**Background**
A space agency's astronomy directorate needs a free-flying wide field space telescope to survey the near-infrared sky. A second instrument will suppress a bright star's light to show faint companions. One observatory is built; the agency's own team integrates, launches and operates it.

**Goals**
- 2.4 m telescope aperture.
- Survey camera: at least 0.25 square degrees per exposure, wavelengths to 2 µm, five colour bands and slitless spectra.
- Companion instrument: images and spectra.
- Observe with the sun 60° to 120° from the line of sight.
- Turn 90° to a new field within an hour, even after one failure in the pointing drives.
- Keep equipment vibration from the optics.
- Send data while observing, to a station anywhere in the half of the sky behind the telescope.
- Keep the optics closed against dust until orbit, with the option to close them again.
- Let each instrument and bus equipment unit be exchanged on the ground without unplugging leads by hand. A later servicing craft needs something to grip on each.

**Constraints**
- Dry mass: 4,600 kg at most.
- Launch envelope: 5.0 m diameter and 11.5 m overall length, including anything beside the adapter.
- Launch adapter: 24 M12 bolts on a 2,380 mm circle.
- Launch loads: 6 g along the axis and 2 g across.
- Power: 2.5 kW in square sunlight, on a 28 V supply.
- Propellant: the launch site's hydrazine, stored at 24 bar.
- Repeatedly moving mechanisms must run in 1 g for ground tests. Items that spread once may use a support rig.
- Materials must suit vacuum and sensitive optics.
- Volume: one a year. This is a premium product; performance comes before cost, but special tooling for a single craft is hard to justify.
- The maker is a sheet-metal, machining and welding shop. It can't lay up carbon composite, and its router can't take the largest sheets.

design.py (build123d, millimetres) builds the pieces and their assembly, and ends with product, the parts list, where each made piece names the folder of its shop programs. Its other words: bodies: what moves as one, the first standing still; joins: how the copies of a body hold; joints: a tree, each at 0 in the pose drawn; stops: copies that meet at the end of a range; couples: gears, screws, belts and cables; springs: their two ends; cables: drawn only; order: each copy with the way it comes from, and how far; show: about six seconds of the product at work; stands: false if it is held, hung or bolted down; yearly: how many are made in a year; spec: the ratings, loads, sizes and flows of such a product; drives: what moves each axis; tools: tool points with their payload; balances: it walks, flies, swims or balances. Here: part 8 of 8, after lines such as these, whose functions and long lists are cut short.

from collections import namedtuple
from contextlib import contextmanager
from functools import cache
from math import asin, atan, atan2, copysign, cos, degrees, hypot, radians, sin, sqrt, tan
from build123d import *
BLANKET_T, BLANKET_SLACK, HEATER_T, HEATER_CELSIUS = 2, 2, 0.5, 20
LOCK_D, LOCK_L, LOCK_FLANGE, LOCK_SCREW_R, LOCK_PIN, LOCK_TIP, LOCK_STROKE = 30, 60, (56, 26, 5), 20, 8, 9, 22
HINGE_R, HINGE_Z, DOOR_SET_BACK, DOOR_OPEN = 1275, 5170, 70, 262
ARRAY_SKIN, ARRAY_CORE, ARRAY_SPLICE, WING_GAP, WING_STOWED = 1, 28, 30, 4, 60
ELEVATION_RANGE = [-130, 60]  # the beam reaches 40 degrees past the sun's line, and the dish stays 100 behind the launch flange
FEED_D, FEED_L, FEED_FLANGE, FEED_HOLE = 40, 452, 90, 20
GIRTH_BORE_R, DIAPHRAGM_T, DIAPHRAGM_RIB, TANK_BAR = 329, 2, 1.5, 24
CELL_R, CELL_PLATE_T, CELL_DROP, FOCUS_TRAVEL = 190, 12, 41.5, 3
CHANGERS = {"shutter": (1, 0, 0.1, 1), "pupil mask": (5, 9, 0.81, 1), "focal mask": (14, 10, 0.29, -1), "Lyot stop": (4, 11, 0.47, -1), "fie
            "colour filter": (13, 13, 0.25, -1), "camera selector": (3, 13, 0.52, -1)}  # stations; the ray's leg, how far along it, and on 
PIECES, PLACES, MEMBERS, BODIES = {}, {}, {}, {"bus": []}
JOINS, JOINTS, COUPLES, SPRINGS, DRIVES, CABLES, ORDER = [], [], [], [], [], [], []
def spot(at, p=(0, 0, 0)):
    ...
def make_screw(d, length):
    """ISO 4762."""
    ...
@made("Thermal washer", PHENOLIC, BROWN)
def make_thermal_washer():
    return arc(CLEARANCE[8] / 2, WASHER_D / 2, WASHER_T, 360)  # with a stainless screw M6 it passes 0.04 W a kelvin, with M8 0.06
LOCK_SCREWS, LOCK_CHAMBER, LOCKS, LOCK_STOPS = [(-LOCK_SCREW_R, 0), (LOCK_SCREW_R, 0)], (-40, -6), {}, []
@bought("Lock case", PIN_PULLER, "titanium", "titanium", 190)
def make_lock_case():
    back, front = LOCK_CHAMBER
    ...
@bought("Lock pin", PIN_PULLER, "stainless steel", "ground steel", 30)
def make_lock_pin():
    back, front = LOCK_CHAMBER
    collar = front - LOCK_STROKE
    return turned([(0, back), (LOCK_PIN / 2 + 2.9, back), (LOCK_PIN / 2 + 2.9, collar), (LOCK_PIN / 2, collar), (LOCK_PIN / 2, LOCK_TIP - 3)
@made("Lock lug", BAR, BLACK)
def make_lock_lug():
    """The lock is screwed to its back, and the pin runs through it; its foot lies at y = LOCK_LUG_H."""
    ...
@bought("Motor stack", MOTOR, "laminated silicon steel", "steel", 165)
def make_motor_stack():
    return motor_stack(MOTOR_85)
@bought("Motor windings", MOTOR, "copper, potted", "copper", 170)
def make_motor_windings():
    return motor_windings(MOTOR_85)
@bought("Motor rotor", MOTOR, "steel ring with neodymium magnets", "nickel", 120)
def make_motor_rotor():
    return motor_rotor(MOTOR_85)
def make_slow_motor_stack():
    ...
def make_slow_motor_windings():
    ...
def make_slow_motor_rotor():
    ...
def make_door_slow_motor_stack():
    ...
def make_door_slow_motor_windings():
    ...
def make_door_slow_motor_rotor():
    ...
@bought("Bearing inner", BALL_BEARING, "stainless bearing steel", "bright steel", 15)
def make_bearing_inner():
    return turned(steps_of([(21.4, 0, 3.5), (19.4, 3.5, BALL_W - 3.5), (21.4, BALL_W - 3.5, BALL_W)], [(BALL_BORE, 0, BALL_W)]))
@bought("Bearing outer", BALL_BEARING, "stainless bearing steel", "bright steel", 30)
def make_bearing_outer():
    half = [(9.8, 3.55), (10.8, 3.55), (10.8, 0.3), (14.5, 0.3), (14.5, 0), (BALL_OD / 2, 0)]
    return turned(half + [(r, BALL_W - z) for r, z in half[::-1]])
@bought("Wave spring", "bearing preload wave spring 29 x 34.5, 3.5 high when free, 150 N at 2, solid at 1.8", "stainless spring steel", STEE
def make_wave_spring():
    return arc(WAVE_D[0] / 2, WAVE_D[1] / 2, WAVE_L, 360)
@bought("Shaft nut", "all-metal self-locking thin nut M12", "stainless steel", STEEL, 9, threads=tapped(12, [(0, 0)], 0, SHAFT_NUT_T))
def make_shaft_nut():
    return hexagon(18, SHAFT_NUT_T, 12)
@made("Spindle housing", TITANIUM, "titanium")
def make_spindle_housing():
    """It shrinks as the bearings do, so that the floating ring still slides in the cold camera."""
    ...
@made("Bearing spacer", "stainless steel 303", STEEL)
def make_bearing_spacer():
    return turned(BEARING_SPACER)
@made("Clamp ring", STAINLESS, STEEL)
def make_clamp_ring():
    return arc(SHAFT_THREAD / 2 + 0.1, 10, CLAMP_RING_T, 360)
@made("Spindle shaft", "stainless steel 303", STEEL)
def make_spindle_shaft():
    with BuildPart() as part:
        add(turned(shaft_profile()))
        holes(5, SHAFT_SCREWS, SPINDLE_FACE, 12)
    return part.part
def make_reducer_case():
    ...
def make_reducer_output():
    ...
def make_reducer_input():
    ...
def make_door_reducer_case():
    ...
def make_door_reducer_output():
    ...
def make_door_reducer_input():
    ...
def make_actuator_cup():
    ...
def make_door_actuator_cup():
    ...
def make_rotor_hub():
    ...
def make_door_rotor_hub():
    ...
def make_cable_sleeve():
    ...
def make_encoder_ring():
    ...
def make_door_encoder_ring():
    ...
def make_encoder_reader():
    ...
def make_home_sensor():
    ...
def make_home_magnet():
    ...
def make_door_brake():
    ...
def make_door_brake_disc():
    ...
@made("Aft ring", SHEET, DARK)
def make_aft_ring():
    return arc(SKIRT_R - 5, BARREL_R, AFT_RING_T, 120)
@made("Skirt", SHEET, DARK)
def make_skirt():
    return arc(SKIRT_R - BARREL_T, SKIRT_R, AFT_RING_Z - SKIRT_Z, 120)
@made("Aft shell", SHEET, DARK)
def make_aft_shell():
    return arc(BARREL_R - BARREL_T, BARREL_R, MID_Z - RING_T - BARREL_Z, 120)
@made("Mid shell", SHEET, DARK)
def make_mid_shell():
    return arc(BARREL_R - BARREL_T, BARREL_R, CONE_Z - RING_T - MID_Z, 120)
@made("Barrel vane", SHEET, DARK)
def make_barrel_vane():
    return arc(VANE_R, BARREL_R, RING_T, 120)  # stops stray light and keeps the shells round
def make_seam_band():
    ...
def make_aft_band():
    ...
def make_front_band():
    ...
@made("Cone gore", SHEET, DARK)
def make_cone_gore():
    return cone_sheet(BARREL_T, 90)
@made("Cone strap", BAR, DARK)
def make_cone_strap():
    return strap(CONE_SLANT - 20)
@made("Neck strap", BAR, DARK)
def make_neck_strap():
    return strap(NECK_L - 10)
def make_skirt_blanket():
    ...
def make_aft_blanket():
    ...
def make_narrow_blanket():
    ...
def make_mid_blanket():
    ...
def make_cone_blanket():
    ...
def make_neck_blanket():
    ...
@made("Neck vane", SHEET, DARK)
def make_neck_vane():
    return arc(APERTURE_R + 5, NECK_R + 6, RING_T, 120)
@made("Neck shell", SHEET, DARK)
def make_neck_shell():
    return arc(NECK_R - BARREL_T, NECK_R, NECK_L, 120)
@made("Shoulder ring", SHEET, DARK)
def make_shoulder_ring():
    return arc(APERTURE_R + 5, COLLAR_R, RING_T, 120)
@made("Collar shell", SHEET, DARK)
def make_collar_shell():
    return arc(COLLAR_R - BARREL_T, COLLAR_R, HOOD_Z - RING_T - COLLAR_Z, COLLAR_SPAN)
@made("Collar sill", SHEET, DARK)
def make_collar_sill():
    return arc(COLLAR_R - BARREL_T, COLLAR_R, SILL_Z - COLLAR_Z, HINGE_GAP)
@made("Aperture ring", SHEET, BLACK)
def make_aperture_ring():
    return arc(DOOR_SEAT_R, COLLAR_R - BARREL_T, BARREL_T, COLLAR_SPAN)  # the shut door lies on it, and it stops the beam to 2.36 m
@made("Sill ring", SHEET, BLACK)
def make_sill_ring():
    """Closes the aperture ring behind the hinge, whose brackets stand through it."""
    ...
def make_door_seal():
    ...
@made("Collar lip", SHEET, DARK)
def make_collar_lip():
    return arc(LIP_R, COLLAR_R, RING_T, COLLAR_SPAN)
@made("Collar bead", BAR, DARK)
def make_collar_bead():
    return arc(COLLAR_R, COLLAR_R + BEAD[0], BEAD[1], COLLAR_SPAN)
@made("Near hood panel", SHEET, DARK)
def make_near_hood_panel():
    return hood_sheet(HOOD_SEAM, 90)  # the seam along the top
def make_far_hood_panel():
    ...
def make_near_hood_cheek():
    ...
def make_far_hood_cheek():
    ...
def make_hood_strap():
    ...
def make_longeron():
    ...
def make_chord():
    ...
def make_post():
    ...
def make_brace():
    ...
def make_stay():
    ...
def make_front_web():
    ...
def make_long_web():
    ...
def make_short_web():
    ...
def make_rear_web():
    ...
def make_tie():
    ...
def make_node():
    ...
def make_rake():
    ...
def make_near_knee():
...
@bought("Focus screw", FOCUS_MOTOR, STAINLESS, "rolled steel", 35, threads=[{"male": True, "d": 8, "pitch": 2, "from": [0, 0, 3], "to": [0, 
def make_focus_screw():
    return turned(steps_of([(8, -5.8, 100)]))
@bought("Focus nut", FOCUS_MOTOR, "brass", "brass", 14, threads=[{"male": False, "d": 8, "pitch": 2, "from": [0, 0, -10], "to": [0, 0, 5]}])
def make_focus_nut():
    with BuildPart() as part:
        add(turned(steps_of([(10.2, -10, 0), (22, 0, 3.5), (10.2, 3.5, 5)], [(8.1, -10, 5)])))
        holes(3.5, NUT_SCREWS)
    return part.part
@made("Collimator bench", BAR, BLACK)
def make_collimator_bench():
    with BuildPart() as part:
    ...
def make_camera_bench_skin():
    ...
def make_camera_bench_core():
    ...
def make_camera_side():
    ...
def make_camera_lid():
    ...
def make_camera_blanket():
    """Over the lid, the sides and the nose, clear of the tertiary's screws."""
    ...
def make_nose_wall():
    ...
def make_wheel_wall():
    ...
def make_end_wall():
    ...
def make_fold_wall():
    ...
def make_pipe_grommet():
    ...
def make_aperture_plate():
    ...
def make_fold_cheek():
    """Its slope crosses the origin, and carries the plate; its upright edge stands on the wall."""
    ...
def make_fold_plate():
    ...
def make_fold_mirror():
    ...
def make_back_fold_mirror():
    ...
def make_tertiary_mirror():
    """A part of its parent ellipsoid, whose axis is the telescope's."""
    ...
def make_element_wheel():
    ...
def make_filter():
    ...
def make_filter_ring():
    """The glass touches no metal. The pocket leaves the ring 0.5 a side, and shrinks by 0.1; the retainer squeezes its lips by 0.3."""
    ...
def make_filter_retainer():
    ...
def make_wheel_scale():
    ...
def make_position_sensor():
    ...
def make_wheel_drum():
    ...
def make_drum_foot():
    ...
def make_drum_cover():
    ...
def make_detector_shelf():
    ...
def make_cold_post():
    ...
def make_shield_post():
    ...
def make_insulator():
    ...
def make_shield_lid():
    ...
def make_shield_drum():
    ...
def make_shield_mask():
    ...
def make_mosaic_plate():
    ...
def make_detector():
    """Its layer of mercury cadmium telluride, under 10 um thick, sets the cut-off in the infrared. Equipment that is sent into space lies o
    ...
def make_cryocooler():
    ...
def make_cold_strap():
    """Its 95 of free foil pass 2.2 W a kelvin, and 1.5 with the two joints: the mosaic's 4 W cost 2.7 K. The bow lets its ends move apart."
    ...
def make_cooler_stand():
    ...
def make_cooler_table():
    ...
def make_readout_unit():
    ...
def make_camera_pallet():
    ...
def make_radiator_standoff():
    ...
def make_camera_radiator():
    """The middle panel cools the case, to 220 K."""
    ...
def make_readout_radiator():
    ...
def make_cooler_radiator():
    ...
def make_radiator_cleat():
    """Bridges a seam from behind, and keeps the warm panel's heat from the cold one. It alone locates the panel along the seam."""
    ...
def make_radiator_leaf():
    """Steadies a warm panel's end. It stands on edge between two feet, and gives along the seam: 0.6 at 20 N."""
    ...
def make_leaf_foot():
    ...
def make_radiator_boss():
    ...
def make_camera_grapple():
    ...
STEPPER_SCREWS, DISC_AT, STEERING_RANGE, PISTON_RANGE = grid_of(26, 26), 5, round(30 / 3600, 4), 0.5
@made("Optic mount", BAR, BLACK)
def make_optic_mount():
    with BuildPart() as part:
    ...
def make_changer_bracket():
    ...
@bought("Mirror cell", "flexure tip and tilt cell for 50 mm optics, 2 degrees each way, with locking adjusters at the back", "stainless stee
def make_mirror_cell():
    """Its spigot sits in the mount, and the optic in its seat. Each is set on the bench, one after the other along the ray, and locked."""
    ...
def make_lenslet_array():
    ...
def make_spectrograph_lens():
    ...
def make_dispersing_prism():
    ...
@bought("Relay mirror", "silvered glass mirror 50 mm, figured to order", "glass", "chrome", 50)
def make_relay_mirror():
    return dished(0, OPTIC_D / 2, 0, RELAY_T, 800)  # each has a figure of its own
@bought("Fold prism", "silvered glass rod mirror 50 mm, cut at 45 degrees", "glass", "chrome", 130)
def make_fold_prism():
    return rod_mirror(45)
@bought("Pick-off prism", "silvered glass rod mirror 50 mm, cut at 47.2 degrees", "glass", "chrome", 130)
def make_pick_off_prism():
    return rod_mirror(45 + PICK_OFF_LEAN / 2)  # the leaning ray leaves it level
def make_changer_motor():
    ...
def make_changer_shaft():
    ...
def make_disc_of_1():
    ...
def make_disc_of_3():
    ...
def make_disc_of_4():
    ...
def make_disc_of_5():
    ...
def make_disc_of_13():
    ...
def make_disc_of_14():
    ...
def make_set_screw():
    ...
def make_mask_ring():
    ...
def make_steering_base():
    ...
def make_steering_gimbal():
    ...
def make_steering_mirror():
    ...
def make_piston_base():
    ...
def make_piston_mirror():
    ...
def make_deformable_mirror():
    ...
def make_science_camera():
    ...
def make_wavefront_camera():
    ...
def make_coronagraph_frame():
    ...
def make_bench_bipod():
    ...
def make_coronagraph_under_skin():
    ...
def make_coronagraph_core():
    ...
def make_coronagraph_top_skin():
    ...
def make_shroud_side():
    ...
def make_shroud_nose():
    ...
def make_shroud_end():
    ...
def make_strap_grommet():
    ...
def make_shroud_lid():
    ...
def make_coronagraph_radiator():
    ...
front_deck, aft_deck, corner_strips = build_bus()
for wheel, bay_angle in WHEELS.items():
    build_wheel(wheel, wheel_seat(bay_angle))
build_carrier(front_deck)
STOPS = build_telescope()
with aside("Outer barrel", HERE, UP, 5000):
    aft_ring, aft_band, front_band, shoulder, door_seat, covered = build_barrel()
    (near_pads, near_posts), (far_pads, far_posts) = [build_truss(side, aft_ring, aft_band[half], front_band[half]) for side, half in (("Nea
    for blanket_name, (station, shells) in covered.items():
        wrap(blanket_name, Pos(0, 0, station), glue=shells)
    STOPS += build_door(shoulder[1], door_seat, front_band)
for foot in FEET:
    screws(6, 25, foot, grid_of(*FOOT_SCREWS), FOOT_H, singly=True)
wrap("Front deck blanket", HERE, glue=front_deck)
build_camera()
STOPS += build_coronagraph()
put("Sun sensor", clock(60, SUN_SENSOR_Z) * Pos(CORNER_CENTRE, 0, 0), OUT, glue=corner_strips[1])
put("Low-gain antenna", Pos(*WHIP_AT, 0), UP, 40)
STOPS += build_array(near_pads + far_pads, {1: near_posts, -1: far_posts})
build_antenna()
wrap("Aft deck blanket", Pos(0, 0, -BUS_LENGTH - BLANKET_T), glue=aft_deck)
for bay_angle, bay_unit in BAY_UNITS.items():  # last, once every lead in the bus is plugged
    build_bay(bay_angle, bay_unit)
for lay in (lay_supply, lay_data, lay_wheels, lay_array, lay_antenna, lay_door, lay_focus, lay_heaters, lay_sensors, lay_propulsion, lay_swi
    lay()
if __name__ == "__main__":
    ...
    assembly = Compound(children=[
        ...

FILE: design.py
        *[at * make_near_hood_cheek() for at in PLACES["Near hood cheek"]],  # Near hood cheek
        *[at * make_hood_strap() for at in PLACES["Hood strap"]],  # Hood strap
        *[at * make_far_hood_panel() for at in PLACES["Far hood panel"]],  # Far hood panel
        *[at * make_far_hood_cheek() for at in PLACES["Far hood cheek"]],  # Far hood cheek
        *[at * make_seam_band() for at in PLACES["Seam band"]],  # Seam band
        *[at * make_aft_band() for at in PLACES["Aft band"]],  # Aft band
        *[at * make_front_band() for at in PLACES["Front band"]],  # Front band
        *[at * make_aft_spacer() for at in PLACES["Aft spacer"]],  # Aft spacer
        *[at * make_front_spacer() for at in PLACES["Front spacer"]],  # Front spacer
        *[at * make_longeron() for at in PLACES["Longeron"]],  # Longeron
        *[at * make_post() for at in PLACES["Post"]],  # Post
        *[at * make_brace() for at in PLACES["Brace"]],  # Brace
        *[at * make_stay() for at in PLACES["Stay"]],  # Stay
        *[at * make_array_pad() for at in PLACES["Array pad"]],  # Array pad
        *[at * make_front_web() for at in PLACES["Front web"]],  # Front web
        *[at * make_long_web() for at in PLACES["Long web"]],  # Long web
        *[at * make_short_web() for at in PLACES["Short web"]],  # Short web
        *[at * make_rear_web() for at in PLACES["Rear web"]],  # Rear web
        *[at * make_tie() for at in PLACES["Tie"]],  # Tie
        *[at * make_chord() for at in PLACES["Chord"]],  # Chord
        *[at * make_near_knee() for at in PLACES["Near knee"]],  # Near knee
        *[at * make_near_hanger() for at in PLACES["Near hanger"]],  # Near hanger
        *[at * make_near_raker() for at in PLACES["Near raker"]],  # Near raker
        *[at * make_rake() for at in PLACES["Rake"]],  # Rake
        *[at * make_keel_spacer() for at in PLACES["Keel spacer"]],  # Keel spacer
        *[at * make_keel() for at in PLACES["Keel"]],  # Keel
        *[at * make_near_leg() for at in PLACES["Near leg"]],  # Near leg
        *[at * make_node() for at in PLACES["Node"]],  # Node
        *[at * make_barrel_strut() for at in PLACES["Barrel strut"]],  # Barrel strut
        *[at * make_low_strut() for at in PLACES["Low strut"]],  # Low strut
        *[at * make_foot() for at in PLACES["Foot"]],  # Foot
        *[at * make_release_post() for at in PLACES["Release post"]],  # Release post
        *[at * make_far_knee() for at in PLACES["Far knee"]],  # Far knee
        *[at * make_far_hanger() for at in PLACES["Far hanger"]],  # Far hanger
        *[at * make_far_raker() for at in PLACES["Far raker"]],  # Far raker
        *[at * make_far_leg() for at in PLACES["Far leg"]],  # Far leg
        *[at * make_skirt_blanket() for at in PLACES["Skirt blanket"]],  # Skirt blanket
        *[at * make_cone_blanket() for at in PLACES["Cone blanket"]],  # Cone blanket
        *[at * make_neck_blanket() for at in PLACES["Neck blanket"]],  # Neck blanket
        *[at * make_aft_blanket() for at in PLACES["Aft blanket"]],  # Aft blanket
        *[at * make_narrow_blanket() for at in PLACES["Narrow blanket"]],  # Narrow blanket
        *[at * make_mid_blanket() for at in PLACES["Mid blanket"]],  # Mid blanket
        *[at * make_door_drive_bracket() for at in PLACES["Door drive bracket"]],  # Door drive bracket
        *[at * make_door_idle_bracket() for at in PLACES["Door idle bracket"]],  # Door idle bracket
        *[at * make_door_rest() for at in PLACES["Door rest"]],  # Door rest
        *[at * make_door_buffer() for at in PLACES["Door buffer"]],  # Door buffer
        *[at * make_door_seal() for at in PLACES["Door seal"]],  # Door seal
        *[at * make_door_bush() for at in PLACES["Door bush"]],  # Door bush
        *[at * make_door_actuator_cup() for at in PLACES["Door actuator cup"]],  # Door actuator cup
        *[at * make_encoder_reader() for at in PLACES["Encoder reader"]],  # Encoder reader
        *[at * make_door_brake() for at in PLACES["Door brake"]],  # Door brake
        *[at * make_door_slow_motor_stack() for at in PLACES["Door slow motor stack"]],  # Door slow motor stack
        *[at * make_door_slow_motor_windings() for at in PLACES["Door slow motor windings"]],  # Door slow motor windings
        *[at * make_door_reducer_case() for at in PLACES["Door reducer case"]],  # Door reducer case
        *[at * make_door_reducer_output() for at in PLACES["Door reducer output"]],  # Door reducer output
        *[at * make_door_reducer_input() for at in PLACES["Door reducer input"]],  # Door reducer input
        *[at * make_door_rotor_hub() for at in PLACES["Door rotor hub"]],  # Door rotor hub
        *[at * make_door_slow_motor_rotor() for at in PLACES["Door slow motor rotor"]],  # Door slow motor rotor
        *[at * make_door_encoder_ring() for at in PLACES["Door encoder ring"]],  # Door encoder ring
        *[at * make_door_brake_disc() for at in PLACES["Door brake disc"]],  # Door brake disc
        *[at * make_screw(5, 20) for at in PLACES["Screw M5x20"]],  # Screw M5x20
        *[at * make_home_sensor() for at in PLACES["Home sensor"]],  # Home sensor
        *[at * make_door_core() for at in PLACES["Door core"]],  # Door core
        *[at * make_door_insert() for at in PLACES["Door insert"]],  # Door insert
        *[at * make_door_skin() for at in PLACES["Door skin"]],  # Door skin
        *[at * make_door_splice() for at in PLACES["Door splice"]],  # Door splice
        *[at * make_door_rim() for at in PLACES["Door rim"]],  # Door rim
        *[at * make_door_striker() for at in PLACES["Door striker"]],  # Door striker
        *[at * make_door_doubler() for at in PLACES["Door doubler"]],  # Door doubler
        *[at * make_door_drive_arm() for at in PLACES["Door drive arm"]],  # Door drive arm
        *[at * make_door_idle_arm() for at in PLACES["Door idle arm"]],  # Door idle arm
        *[at * make_home_magnet() for at in PLACES["Home magnet"]],  # Home magnet
        *[at * make_door_pin() for at in PLACES["Door pin"]],  # Door pin
        *[at * make_front_deck_blanket() for at in PLACES["Front deck blanket"]],  # Front deck blanket
        *[at * make_camera_bench_skin() for at in PLACES["Camera bench skin"]],  # Camera bench skin
        *[at * make_latch_lug() for at in PLACES["Latch lug"]],  # Latch lug
        *[at * make_latch_gusset() for at in PLACES["Latch gusset"]],  # Latch gusset
        *[at * make_pin_lug() for at in PLACES["Pin lug"]],  # Pin lug
        *[at * make_latch_pin() for at in PLACES["Latch pin"]],  # Latch pin
        *[at * make_latch_cone() for at in PLACES["Latch cone"]],  # Latch cone
        *[at * make_runner() for at in PLACES["Runner"]],  # Runner
        *[at * make_camera_bench_core() for at in PLACES["Camera bench core"]],  # Camera bench core
        *[at * make_insulator() for at in PLACES["Insulator"]],  # Insulator
        *[at * make_camera_pallet() for at in PLACES["Camera pallet"]],  # Camera pallet
        *[at * make_box_tray() for at in PLACES["Box tray"]],  # Box tray
        *[at * make_drive_board() for at in PLACES["Drive board"]],  # Drive board
        *[at * make_screw(3, 8) for at in PLACES["Screw M3x8"]],  # Screw M3x8
        *[at * make_box_lid() for at in PLACES["Box lid"]],  # Box lid
        *[at * make_heat_post() for at in PLACES["Heat post"]],  # Heat post
        *[at * make_heat_pad() for at in PLACES["Heat pad"]],  # Heat pad
        *[at * make_readout_unit() for at in PLACES["Readout unit"]],  # Readout unit
        *[at * make_nose_wall() for at in PLACES["Nose wall"]],  # Nose wall
        *[at * make_wheel_wall() for at in PLACES["Wheel wall"]],  # Wheel wall
        *[at * make_end_wall() for at in PLACES["End wall"]],  # End wall
        *[at * make_tertiary_mirror() for at in PLACES["Tertiary mirror"]],  # Tertiary mirror
        *[at * make_back_fold_mirror() for at in PLACES["Back fold mirror"]],  # Back fold mirror
        *[at * make_position_sensor() for at in PLACES["Position sensor"]],  # Position sensor
        *[at * make_element_wheel() for at in PLACES["Element wheel"]],  # Element wheel
        *[at * make_wheel_scale() for at in PLACES["Wheel scale"]],  # Wheel scale
        *[at * make_filter() for at in PLACES["Filter"]],  # Filter
        *[at * make_filter_ring() for at in PLACES["Filter ring"]],  # Filter ring
        *[at * make_filter_retainer() for at in PLACES["Filter retainer"]],  # Filter retainer
        *[at * make_drum_foot() for at in PLACES["Drum foot"]],  # Drum foot
        *[at * make_wheel_drum() for at in PLACES["Wheel drum"]],  # Wheel drum
        *[at * make_drum_cover() for at in PLACES["Drum cover"]],  # Drum cover
        *[at * make_cooler_stand() for at in PLACES["Cooler stand"]],  # Cooler stand
        *[at * make_cooler_table() for at in PLACES["Cooler table"]],  # Cooler table
        *[at * make_cryocooler() for at in PLACES["Cryocooler"]],  # Cryocooler
        *[at * make_fold_wall() for at in PLACES["Fold wall"]],  # Fold wall
        *[at * make_fold_plate() for at in PLACES["Fold plate"]],  # Fold plate
        *[at * make_fold_cheek() for at in PLACES["Fold cheek"]],  # Fold cheek
        *[at * make_fold_mirror() for at in PLACES["Fold mirror"]],  # Fold mirror
        *[at * make_detector_shelf() for at in PLACES["Detector shelf"]],  # Detector shelf
        *[at * make_cold_post() for at in PLACES["Cold post"]],  # Cold post
        *[at * make_shield_post() for at in PLACES["Shield post"]],  # Shield post
        *[at * make_shield_lid() for at in PLACES["Shield lid"]],  # Shield lid
        *[at * make_mosaic_plate() for at in PLACES["Mosaic plate"]],  # Mosaic plate
        *[at * make_cold_strap() for at in PLACES["Cold strap"]],  # Cold strap
        *[at * make_screw(4, 20) for at in PLACES["Screw M4x20"]],  # Screw M4x20
        *[at * make_detector() for at in PLACES["Detector"]],  # Detector
        *[at * make_shield_drum() for at in PLACES["Shield drum"]],  # Shield drum
        *[at * make_shield_mask() for at in PLACES["Shield mask"]],  # Shield mask
        *[at * make_camera_side() for at in PLACES["Camera side"]],  # Camera side
        *[at * make_camera_lid() for at in PLACES["Camera lid"]],  # Camera lid
        *[at * make_aperture_plate() for at in PLACES["Aperture plate"]],  # Aperture plate
        *[at * make_camera_blanket() for at in PLACES["Camera blanket"]],  # Camera blanket
        *[at * make_pipe_grommet() for at in PLACES["Pipe grommet"]],  # Pipe grommet
        *[at * make_camera_grapple() for at in PLACES["Camera grapple"]],  # Camera grapple
        *[at * make_radiator_standoff() for at in PLACES["Radiator standoff"]],  # Radiator standoff
        *[at * make_readout_radiator() for at in PLACES["Readout radiator"]],  # Readout radiator
        *[at * make_camera_radiator() for at in PLACES["Camera radiator"]],  # Camera radiator
        *[at * make_cooler_radiator() for at in PLACES["Cooler radiator"]],  # Cooler radiator
        *[at * make_radiator_cleat() for at in PLACES["Radiator cleat"]],  # Radiator cleat
        *[at * make_leaf_foot() for at in PLACES["Leaf foot"]],  # Leaf foot
        *[at * make_radiator_leaf() for at in PLACES["Radiator leaf"]],  # Radiator leaf
        *[at * make_radiator_boss() for at in PLACES["Radiator boss"]],  # Radiator boss
        *[at * make_latch_spring() for at in PLACES["Latch spring"]],  # Latch spring
        *[at * make_screw(12, 80) for at in PLACES["Screw M12x80"]],  # Screw M12x80
        *[at * make_coronagraph_frame() for at in PLACES["Coronagraph frame"]],  # Coronagraph frame
        *[at * make_bench_bipod() for at in PLACES["Bench bipod"]],  # Bench bipod
        *[at * make_coronagraph_under_skin() for at in PLACES["Coronagraph under skin"]],  # Coronagraph under skin
        *[at * make_coronagraph_core() for at in PLACES["Coronagraph core"]],  # Coronagraph core
        *[at * make_coronagraph_top_skin() for at in PLACES["Coronagraph top skin"]],  # Coronagraph top skin
        *[at * make_screw(4, 16) for at in PLACES["Screw M4x16"]],  # Screw M4x16
        *[at * make_lenslet_array() for at in PLACES["Lenslet array"]],  # Lenslet array
        *[at * make_spectrograph_lens() for at in PLACES["Spectrograph lens"]],  # Spectrograph lens
        *[at * make_dispersing_prism() for at in PLACES["Dispersing prism"]],  # Dispersing prism
        *[at * make_deformable_mirror() for at in PLACES["Deformable mirror"]],  # Deformable mirror
        *[at * make_science_camera() for at in PLACES["Science camera"]],  # Science camera
        *[at * make_wavefront_camera() for at in PLACES["Wavefront camera"]],  # Wavefront camera
        *[at * make_steering_base() for at in PLACES["Steering base"]],  # Steering base
        *[at * make_steering_gimbal() for at in PLACES["Steering gimbal"]],  # Steering gimbal
        *[at * make_steering_mirror() for at in PLACES["Steering mirror"]],  # Steering mirror
        *[at * make_piston_base() for at in PLACES["Piston base"]],  # Piston base
        *[at * make_piston_mirror() for at in PLACES["Piston mirror"]],  # Piston mirror
        *[at * make_changer_bracket() for at in PLACES["Changer bracket"]],  # Changer bracket
        *[at * make_changer_motor() for at in PLACES["Changer motor"]],  # Changer motor
        *[at * make_changer_shaft() for at in PLACES["Changer shaft"]],  # Changer shaft
        *[at * make_disc_of_1() for at in PLACES["Disc of 1"]],  # Disc of 1
        *[at * make_set_screw() for at in PLACES["Set screw"]],  # Set screw
        *[at * make_disc_of_5() for at in PLACES["Disc of 5"]],  # Disc of 5
        *[at * make_mask_ring() for at in PLACES["Mask ring"]],  # Mask ring
        *[at * make_disc_of_14() for at in PLACES["Disc of 14"]],  # Disc of 14
        *[at * make_disc_of_4() for at in PLACES["Disc of 4"]],  # Disc of 4
        *[at * make_disc_of_3() for at in PLACES["Disc of 3"]],  # Disc of 3
        *[at * make_disc_of_13() for at in PLACES["Disc of 13"]],  # Disc of 13
        *[at * make_shroud_end() for at in PLACES["Shroud end"]],  # Shroud end
        *[at * make_shroud_lid() for at in PLACES["Shroud lid"]],  # Shroud lid
        *[at * make_shroud_side() for at in PLACES["Shroud side"]],  # Shroud side
        *[at * make_shroud_nose() for at in PLACES["Shroud nose"]],  # Shroud nose
        *[at * make_strap_grommet() for at in PLACES["Strap grommet"]],  # Strap grommet
        *[at * make_coronagraph_radiator() for at in PLACES["Coronagraph radiator"]],  # Coronagraph radiator
        *[at * make_sun_sensor() for at in PLACES["Sun sensor"]],  # Sun sensor
        *[at * make_low_gain_antenna() for at in PLACES["Low-gain antenna"]],  # Low-gain antenna
        *[at * make_centre_core() for at in PLACES["Centre core"]],  # Centre core
        *[at * make_centre_skin() for at in PLACES["Centre skin"]],  # Centre skin
        *[at * make_centre_splice() for at in PLACES["Centre splice"]],  # Centre splice
        *[at * make_cell_module() for at in PLACES["Cell module"]],  # Cell module
        *[at * make_hinge_leaf() for at in PLACES["Hinge leaf"]],  # Hinge leaf
        *[at * make_junction_box() for at in PLACES["Junction box"]],  # Junction box
        *[at * make_hold_down_release() for at in PLACES["Hold-down release"]],  # Hold-down release
        *[at * make_hinge_drive_case() for at in PLACES["Hinge drive case"]],  # Hinge drive case
        *[at * make_hinge_drive_output() for at in PLACES["Hinge drive output"]],  # Hinge drive output
        *[at * make_wing_core() for at in PLACES["Wing core"]],  # Wing core
        *[at * make_wing_skin() for at in PLACES["Wing skin"]],  # Wing skin
        *[at * make_wing_tip_skin() for at in PLACES["Wing tip skin"]],  # Wing tip skin
        *[at * make_wing_splice() for at in PLACES["Wing splice"]],  # Wing splice
        *[at * make_half_cell_module() for at in PLACES["Half cell module"]],  # Half cell module
        *[at * make_wing_rib() for at in PLACES["Wing rib"]],  # Wing rib
        *[at * make_hold_down_cone() for at in PLACES["Hold-down cone"]],  # Hold-down cone
        *[at * make_hinge_pin() for at in PLACES["Hinge pin"]],  # Hinge pin
        *[at * make_boom() for at in PLACES["Boom"]],  # Boom
        *[at * make_boom_flange() for at in PLACES["Boom flange"]],  # Boom flange
        *[at * make_cradle_arm() for at in PLACES["Cradle arm"]],  # Cradle arm
        *[at * make_cradle_block() for at in PLACES["Cradle block"]],  # Cradle block
        *[at * make_boom_bush() for at in PLACES["Boom bush"]],  # Boom bush
        *[at * make_actuator_cup() for at in PLACES["Actuator cup"]],  # Actuator cup
        *[at * make_cable_sleeve() for at in PLACES["Cable sleeve"]],  # Cable sleeve
        *[at * make_slow_motor_stack() for at in PLACES["Slow motor stack"]],  # Slow motor stack
        *[at * make_slow_motor_windings() for at in PLACES["Slow motor windings"]],  # Slow motor windings
        *[at * make_reducer_case() for at in PLACES["Reducer case"]],  # Reducer case
        *[at * make_reducer_output() for at in PLACES["Reducer output"]],  # Reducer output
        *[at * make_reducer_input() for at in PLACES["Reducer input"]],  # Reducer input
        *[at * make_rotor_hub() for at in PLACES["Rotor hub"]],  # Rotor hub
        *[at * make_slow_motor_rotor() for at in PLACES["Slow motor rotor"]],  # Slow motor rotor
        *[at * make_encoder_ring() for at in PLACES["Encoder ring"]],  # Encoder ring
        *[at * make_slip_ring_case() for at in PLACES["Slip ring case"]],  # Slip ring case
        *[at * make_slip_ring_rotor() for at in PLACES["Slip ring rotor"]],  # Slip ring rotor
        *[at * make_yoke_base() for at in PLACES["Yoke base"]],  # Yoke base
        *[at * make_yoke_cheek() for at in PLACES["Yoke cheek"]],  # Yoke cheek
        *[at * make_dish_arm() for at in PLACES["Dish arm"]],  # Dish arm
        *[at * make_dish_hub() for at in PLACES["Dish hub"]],  # Dish hub
        *[at * make_feed_amplifier() for at in PLACES["Feed amplifier"]],  # Feed amplifier
        *[at * make_hub_ring() for at in PLACES["Hub ring"]],  # Hub ring
        *[at * make_dish() for at in PLACES["Dish"]],  # Dish
        *[at * make_feed_base() for at in PLACES["Feed base"]],  # Feed base
        *[at * make_feed_tube() for at in PLACES["Feed tube"]],  # Feed tube

        *[at * make_feed_cone() for at in PLACES["Feed cone"]],  # Feed cone
        *[at * make_subreflector() for at in PLACES["Subreflector"]],  # Subreflector
        *[at * make_aft_deck_blanket() for at in PLACES["Aft deck blanket"]],  # Aft deck blanket
        *[at * make_bay_core() for at in PLACES["Bay core"]],  # Bay core
        *[at * make_bay_skin() for at in PLACES["Bay skin"]],  # Bay skin
        *[at * make_panel_bush() for at in PLACES["Panel bush"]],  # Panel bush
        *[at * make_grapple_base() for at in PLACES["Grapple base"]],  # Grapple base
        *[at * make_grapple_head() for at in PLACES["Grapple head"]],  # Grapple head
        *[at * make_latch_rod() for at in PLACES["Latch rod"]],  # Latch rod
        *[at * make_rod_boss() for at in PLACES["Rod boss"]],  # Rod boss
        *[at * make_latch_block() for at in PLACES["Latch block"]],  # Latch block
        *[at * make_docking_target() for at in PLACES["Docking target"]],  # Docking target
        *[at * make_target_cross() for at in PLACES["Target cross"]],  # Target cross
        *[at * make_bay_blanket() for at in PLACES["Bay blanket"]],  # Bay blanket
        *[at * make_pallet() for at in PLACES["Pallet"]],  # Pallet
        *[at * make_flight_computer() for at in PLACES["Flight computer"]],  # Flight computer
        *[at * make_screw(10, 50) for at in PLACES["Screw M10x50"]],  # Screw M10x50
        *[at * make_power_pallet() for at in PLACES["Power pallet"]],  # Power pallet
        *[at * make_power_board() for at in PLACES["Power board"]],  # Power board
        *[at * make_array_regulator() for at in PLACES["Array regulator"]],  # Array regulator
        *[at * make_transmitter() for at in PLACES["Transmitter"]],  # Transmitter
        *[at * make_gyro_unit() for at in PLACES["Gyro unit"]],  # Gyro unit
        *[at * make_battery() for at in PLACES["Battery"]],  # Battery
        *[at * make_battery_heater() for at in PLACES["Battery heater"]],  # Battery heater
        *[at * make_battery_blanket() for at in PLACES["Battery blanket"]],  # Battery blanket
        *[at * make_recorder() for at in PLACES["Recorder"]],  # Recorder
    ])

product = {
    "name": "WFIRST wide field space telescope",
    "yearly": 1,

    "pieces": PIECES,
    "bodies": BODIES,
    "joins": JOINS,
    "joints": JOINTS,
    "stops": STOPS + LOCK_STOPS,
    "couples": COUPLES,
    "springs": SPRINGS,
    "drives": DRIVES,
    "tools": [{"on": "Feed base-1", "at": spot(DISH, (0, 0, FEED_L)), "payload_kg": 0}],  # the antenna's feed: it points, and carries nothing
    # Supply: the array (2.5 kW) feeds the regulator; what the loads leave charges the battery, which carries the peaks. Each has a protected outlet to each of the two power boxes in bay 90, and to the switch unit.
    # The power boxes fuse the 28 V into eight feeds of 25 A each. The loads, with every wheel at peak torque and full speed (9.6 A):
    #   box 1: bay 30, 13 A (flight computer);   bay 330, 15 A (recorder);   camera, 13 A (readout unit, cooler);   coronagraph, 8 A (four cards, cameras, deformable mirrors, piezo stages)
    #   box 2: bay 150, 18 A (transmitter, feed amplifier);   bay 210, 13 A (gyros);   bay 270, 10 A (door, aligners, star trackers);   a second feed to bay 30
    # The switch unit (36 A with every heater on, 22 A in the mean) gives each heater line and release a current limiter of its own, set under what its thinnest wire bears (d 2 and d 3: 5 A, d 4: 10 A, d 6: 18 A):
    #   shell, 300 W, 12 A;   bench, 240 W, 10 A;   bipods, 18 W, 2 A;   head, 60 W, 3 A;   battery, 30 W, 2 A;   each tank with its lines, service valve and pod, 85 W, 4 A
    #   behind its arming relay, 4 A each: the wings' six releases, one at a time; the door's, the cell's and the dish's locks
    #   it takes its commands from the unit plug of bay 270's drive board
    # Each drive board makes 12 V for its gates and 3.3 V for its controller and sensors. It has two channels of 7 A (12 A peak), A and B:
    #   bay 30: A wheel 1, B focus;   bay 150: A wheel 2, B azimuth;   bay 210: A wheel 3, B elevation, through the slip ring
    #   bay 330: A wheel 4, B the wing dampers' heaters;   bay 270: A door, whose fourth half bridge lifts its brake, B the supply of the six aligners;   camera: A element wheel;   coronagraph cards: A and B, seven changers
    # Hall sensors, encoders, home switches and speed pickups, all of 3.3 V, return in their motor's cable; the element wheel's readheads, the star trackers and the wavefront camera use a board's sensor plug.
    # The flight computer drives the thruster and latch valves, and reads the pressures and the sun sensor. Commands run as a differential pair in each feed, with a TVS array at every socket; exposures have links of their own to the recorder and the transmitter.
    # Stop: only the computer's watchdog drives the enable line in the feeds. When it drops, a gate on each board resets the bridges, whatever the board's controller does, and the door's brake closes.
    "cables": CABLES,
    "order": ORDER,
    "balances": True,
    "stands": False,
    "show": [
        {"move": {"door": DOOR_OPEN, "near wing": WING_STOWED, "far wing": WING_STOWED, "elevation": ELEVATION_RANGE[1]}, "seconds": 1.2},
        {"move": dict.fromkeys(LOCKS, LOCK_STROKE), "seconds": 0.2},
        {"move": dict.fromkeys(LOCKS, 0), "seconds": 0.2},
        {"move": {"near wing": 0, "far wing": 0, "elevation": 0}, "seconds": 0.9},
        {"move": {"door": 0, "focus": FOCUS_TRAVEL, "shutter": 180}, "seconds": 1.3},
        {"move": {"azimuth": 180, "elevation": ELEVATION_RANGE[0], "focus": -FOCUS_TRAVEL, "focus mirror": PISTON_RANGE, "element wheel": 180, **dict.fromkeys(WHEELS, 720)}, "seconds": 1.3},
        {"move": {"azimuth": 360, "elevation": 0, "focus": 0, "focus mirror": 0, "steering tip": STEERING_RANGE, "steering tilt": -STEERING_RANGE,
                  **dict.fromkeys([*CHANGERS, "element wheel"], 360), **dict.fromkeys(WHEELS, 1440)}, "seconds": 1.3},
    ],
    "spec": {"grams": 4060000, "volts": 28, "watts": 2500, "loads": [{"in": "Tank dome-1", "bar": TANK_BAR}],  # dry mass
             "hot": {copy: HEATER_CELSIUS for copy in BODIES["bus"] if " heater-" in copy}},
}
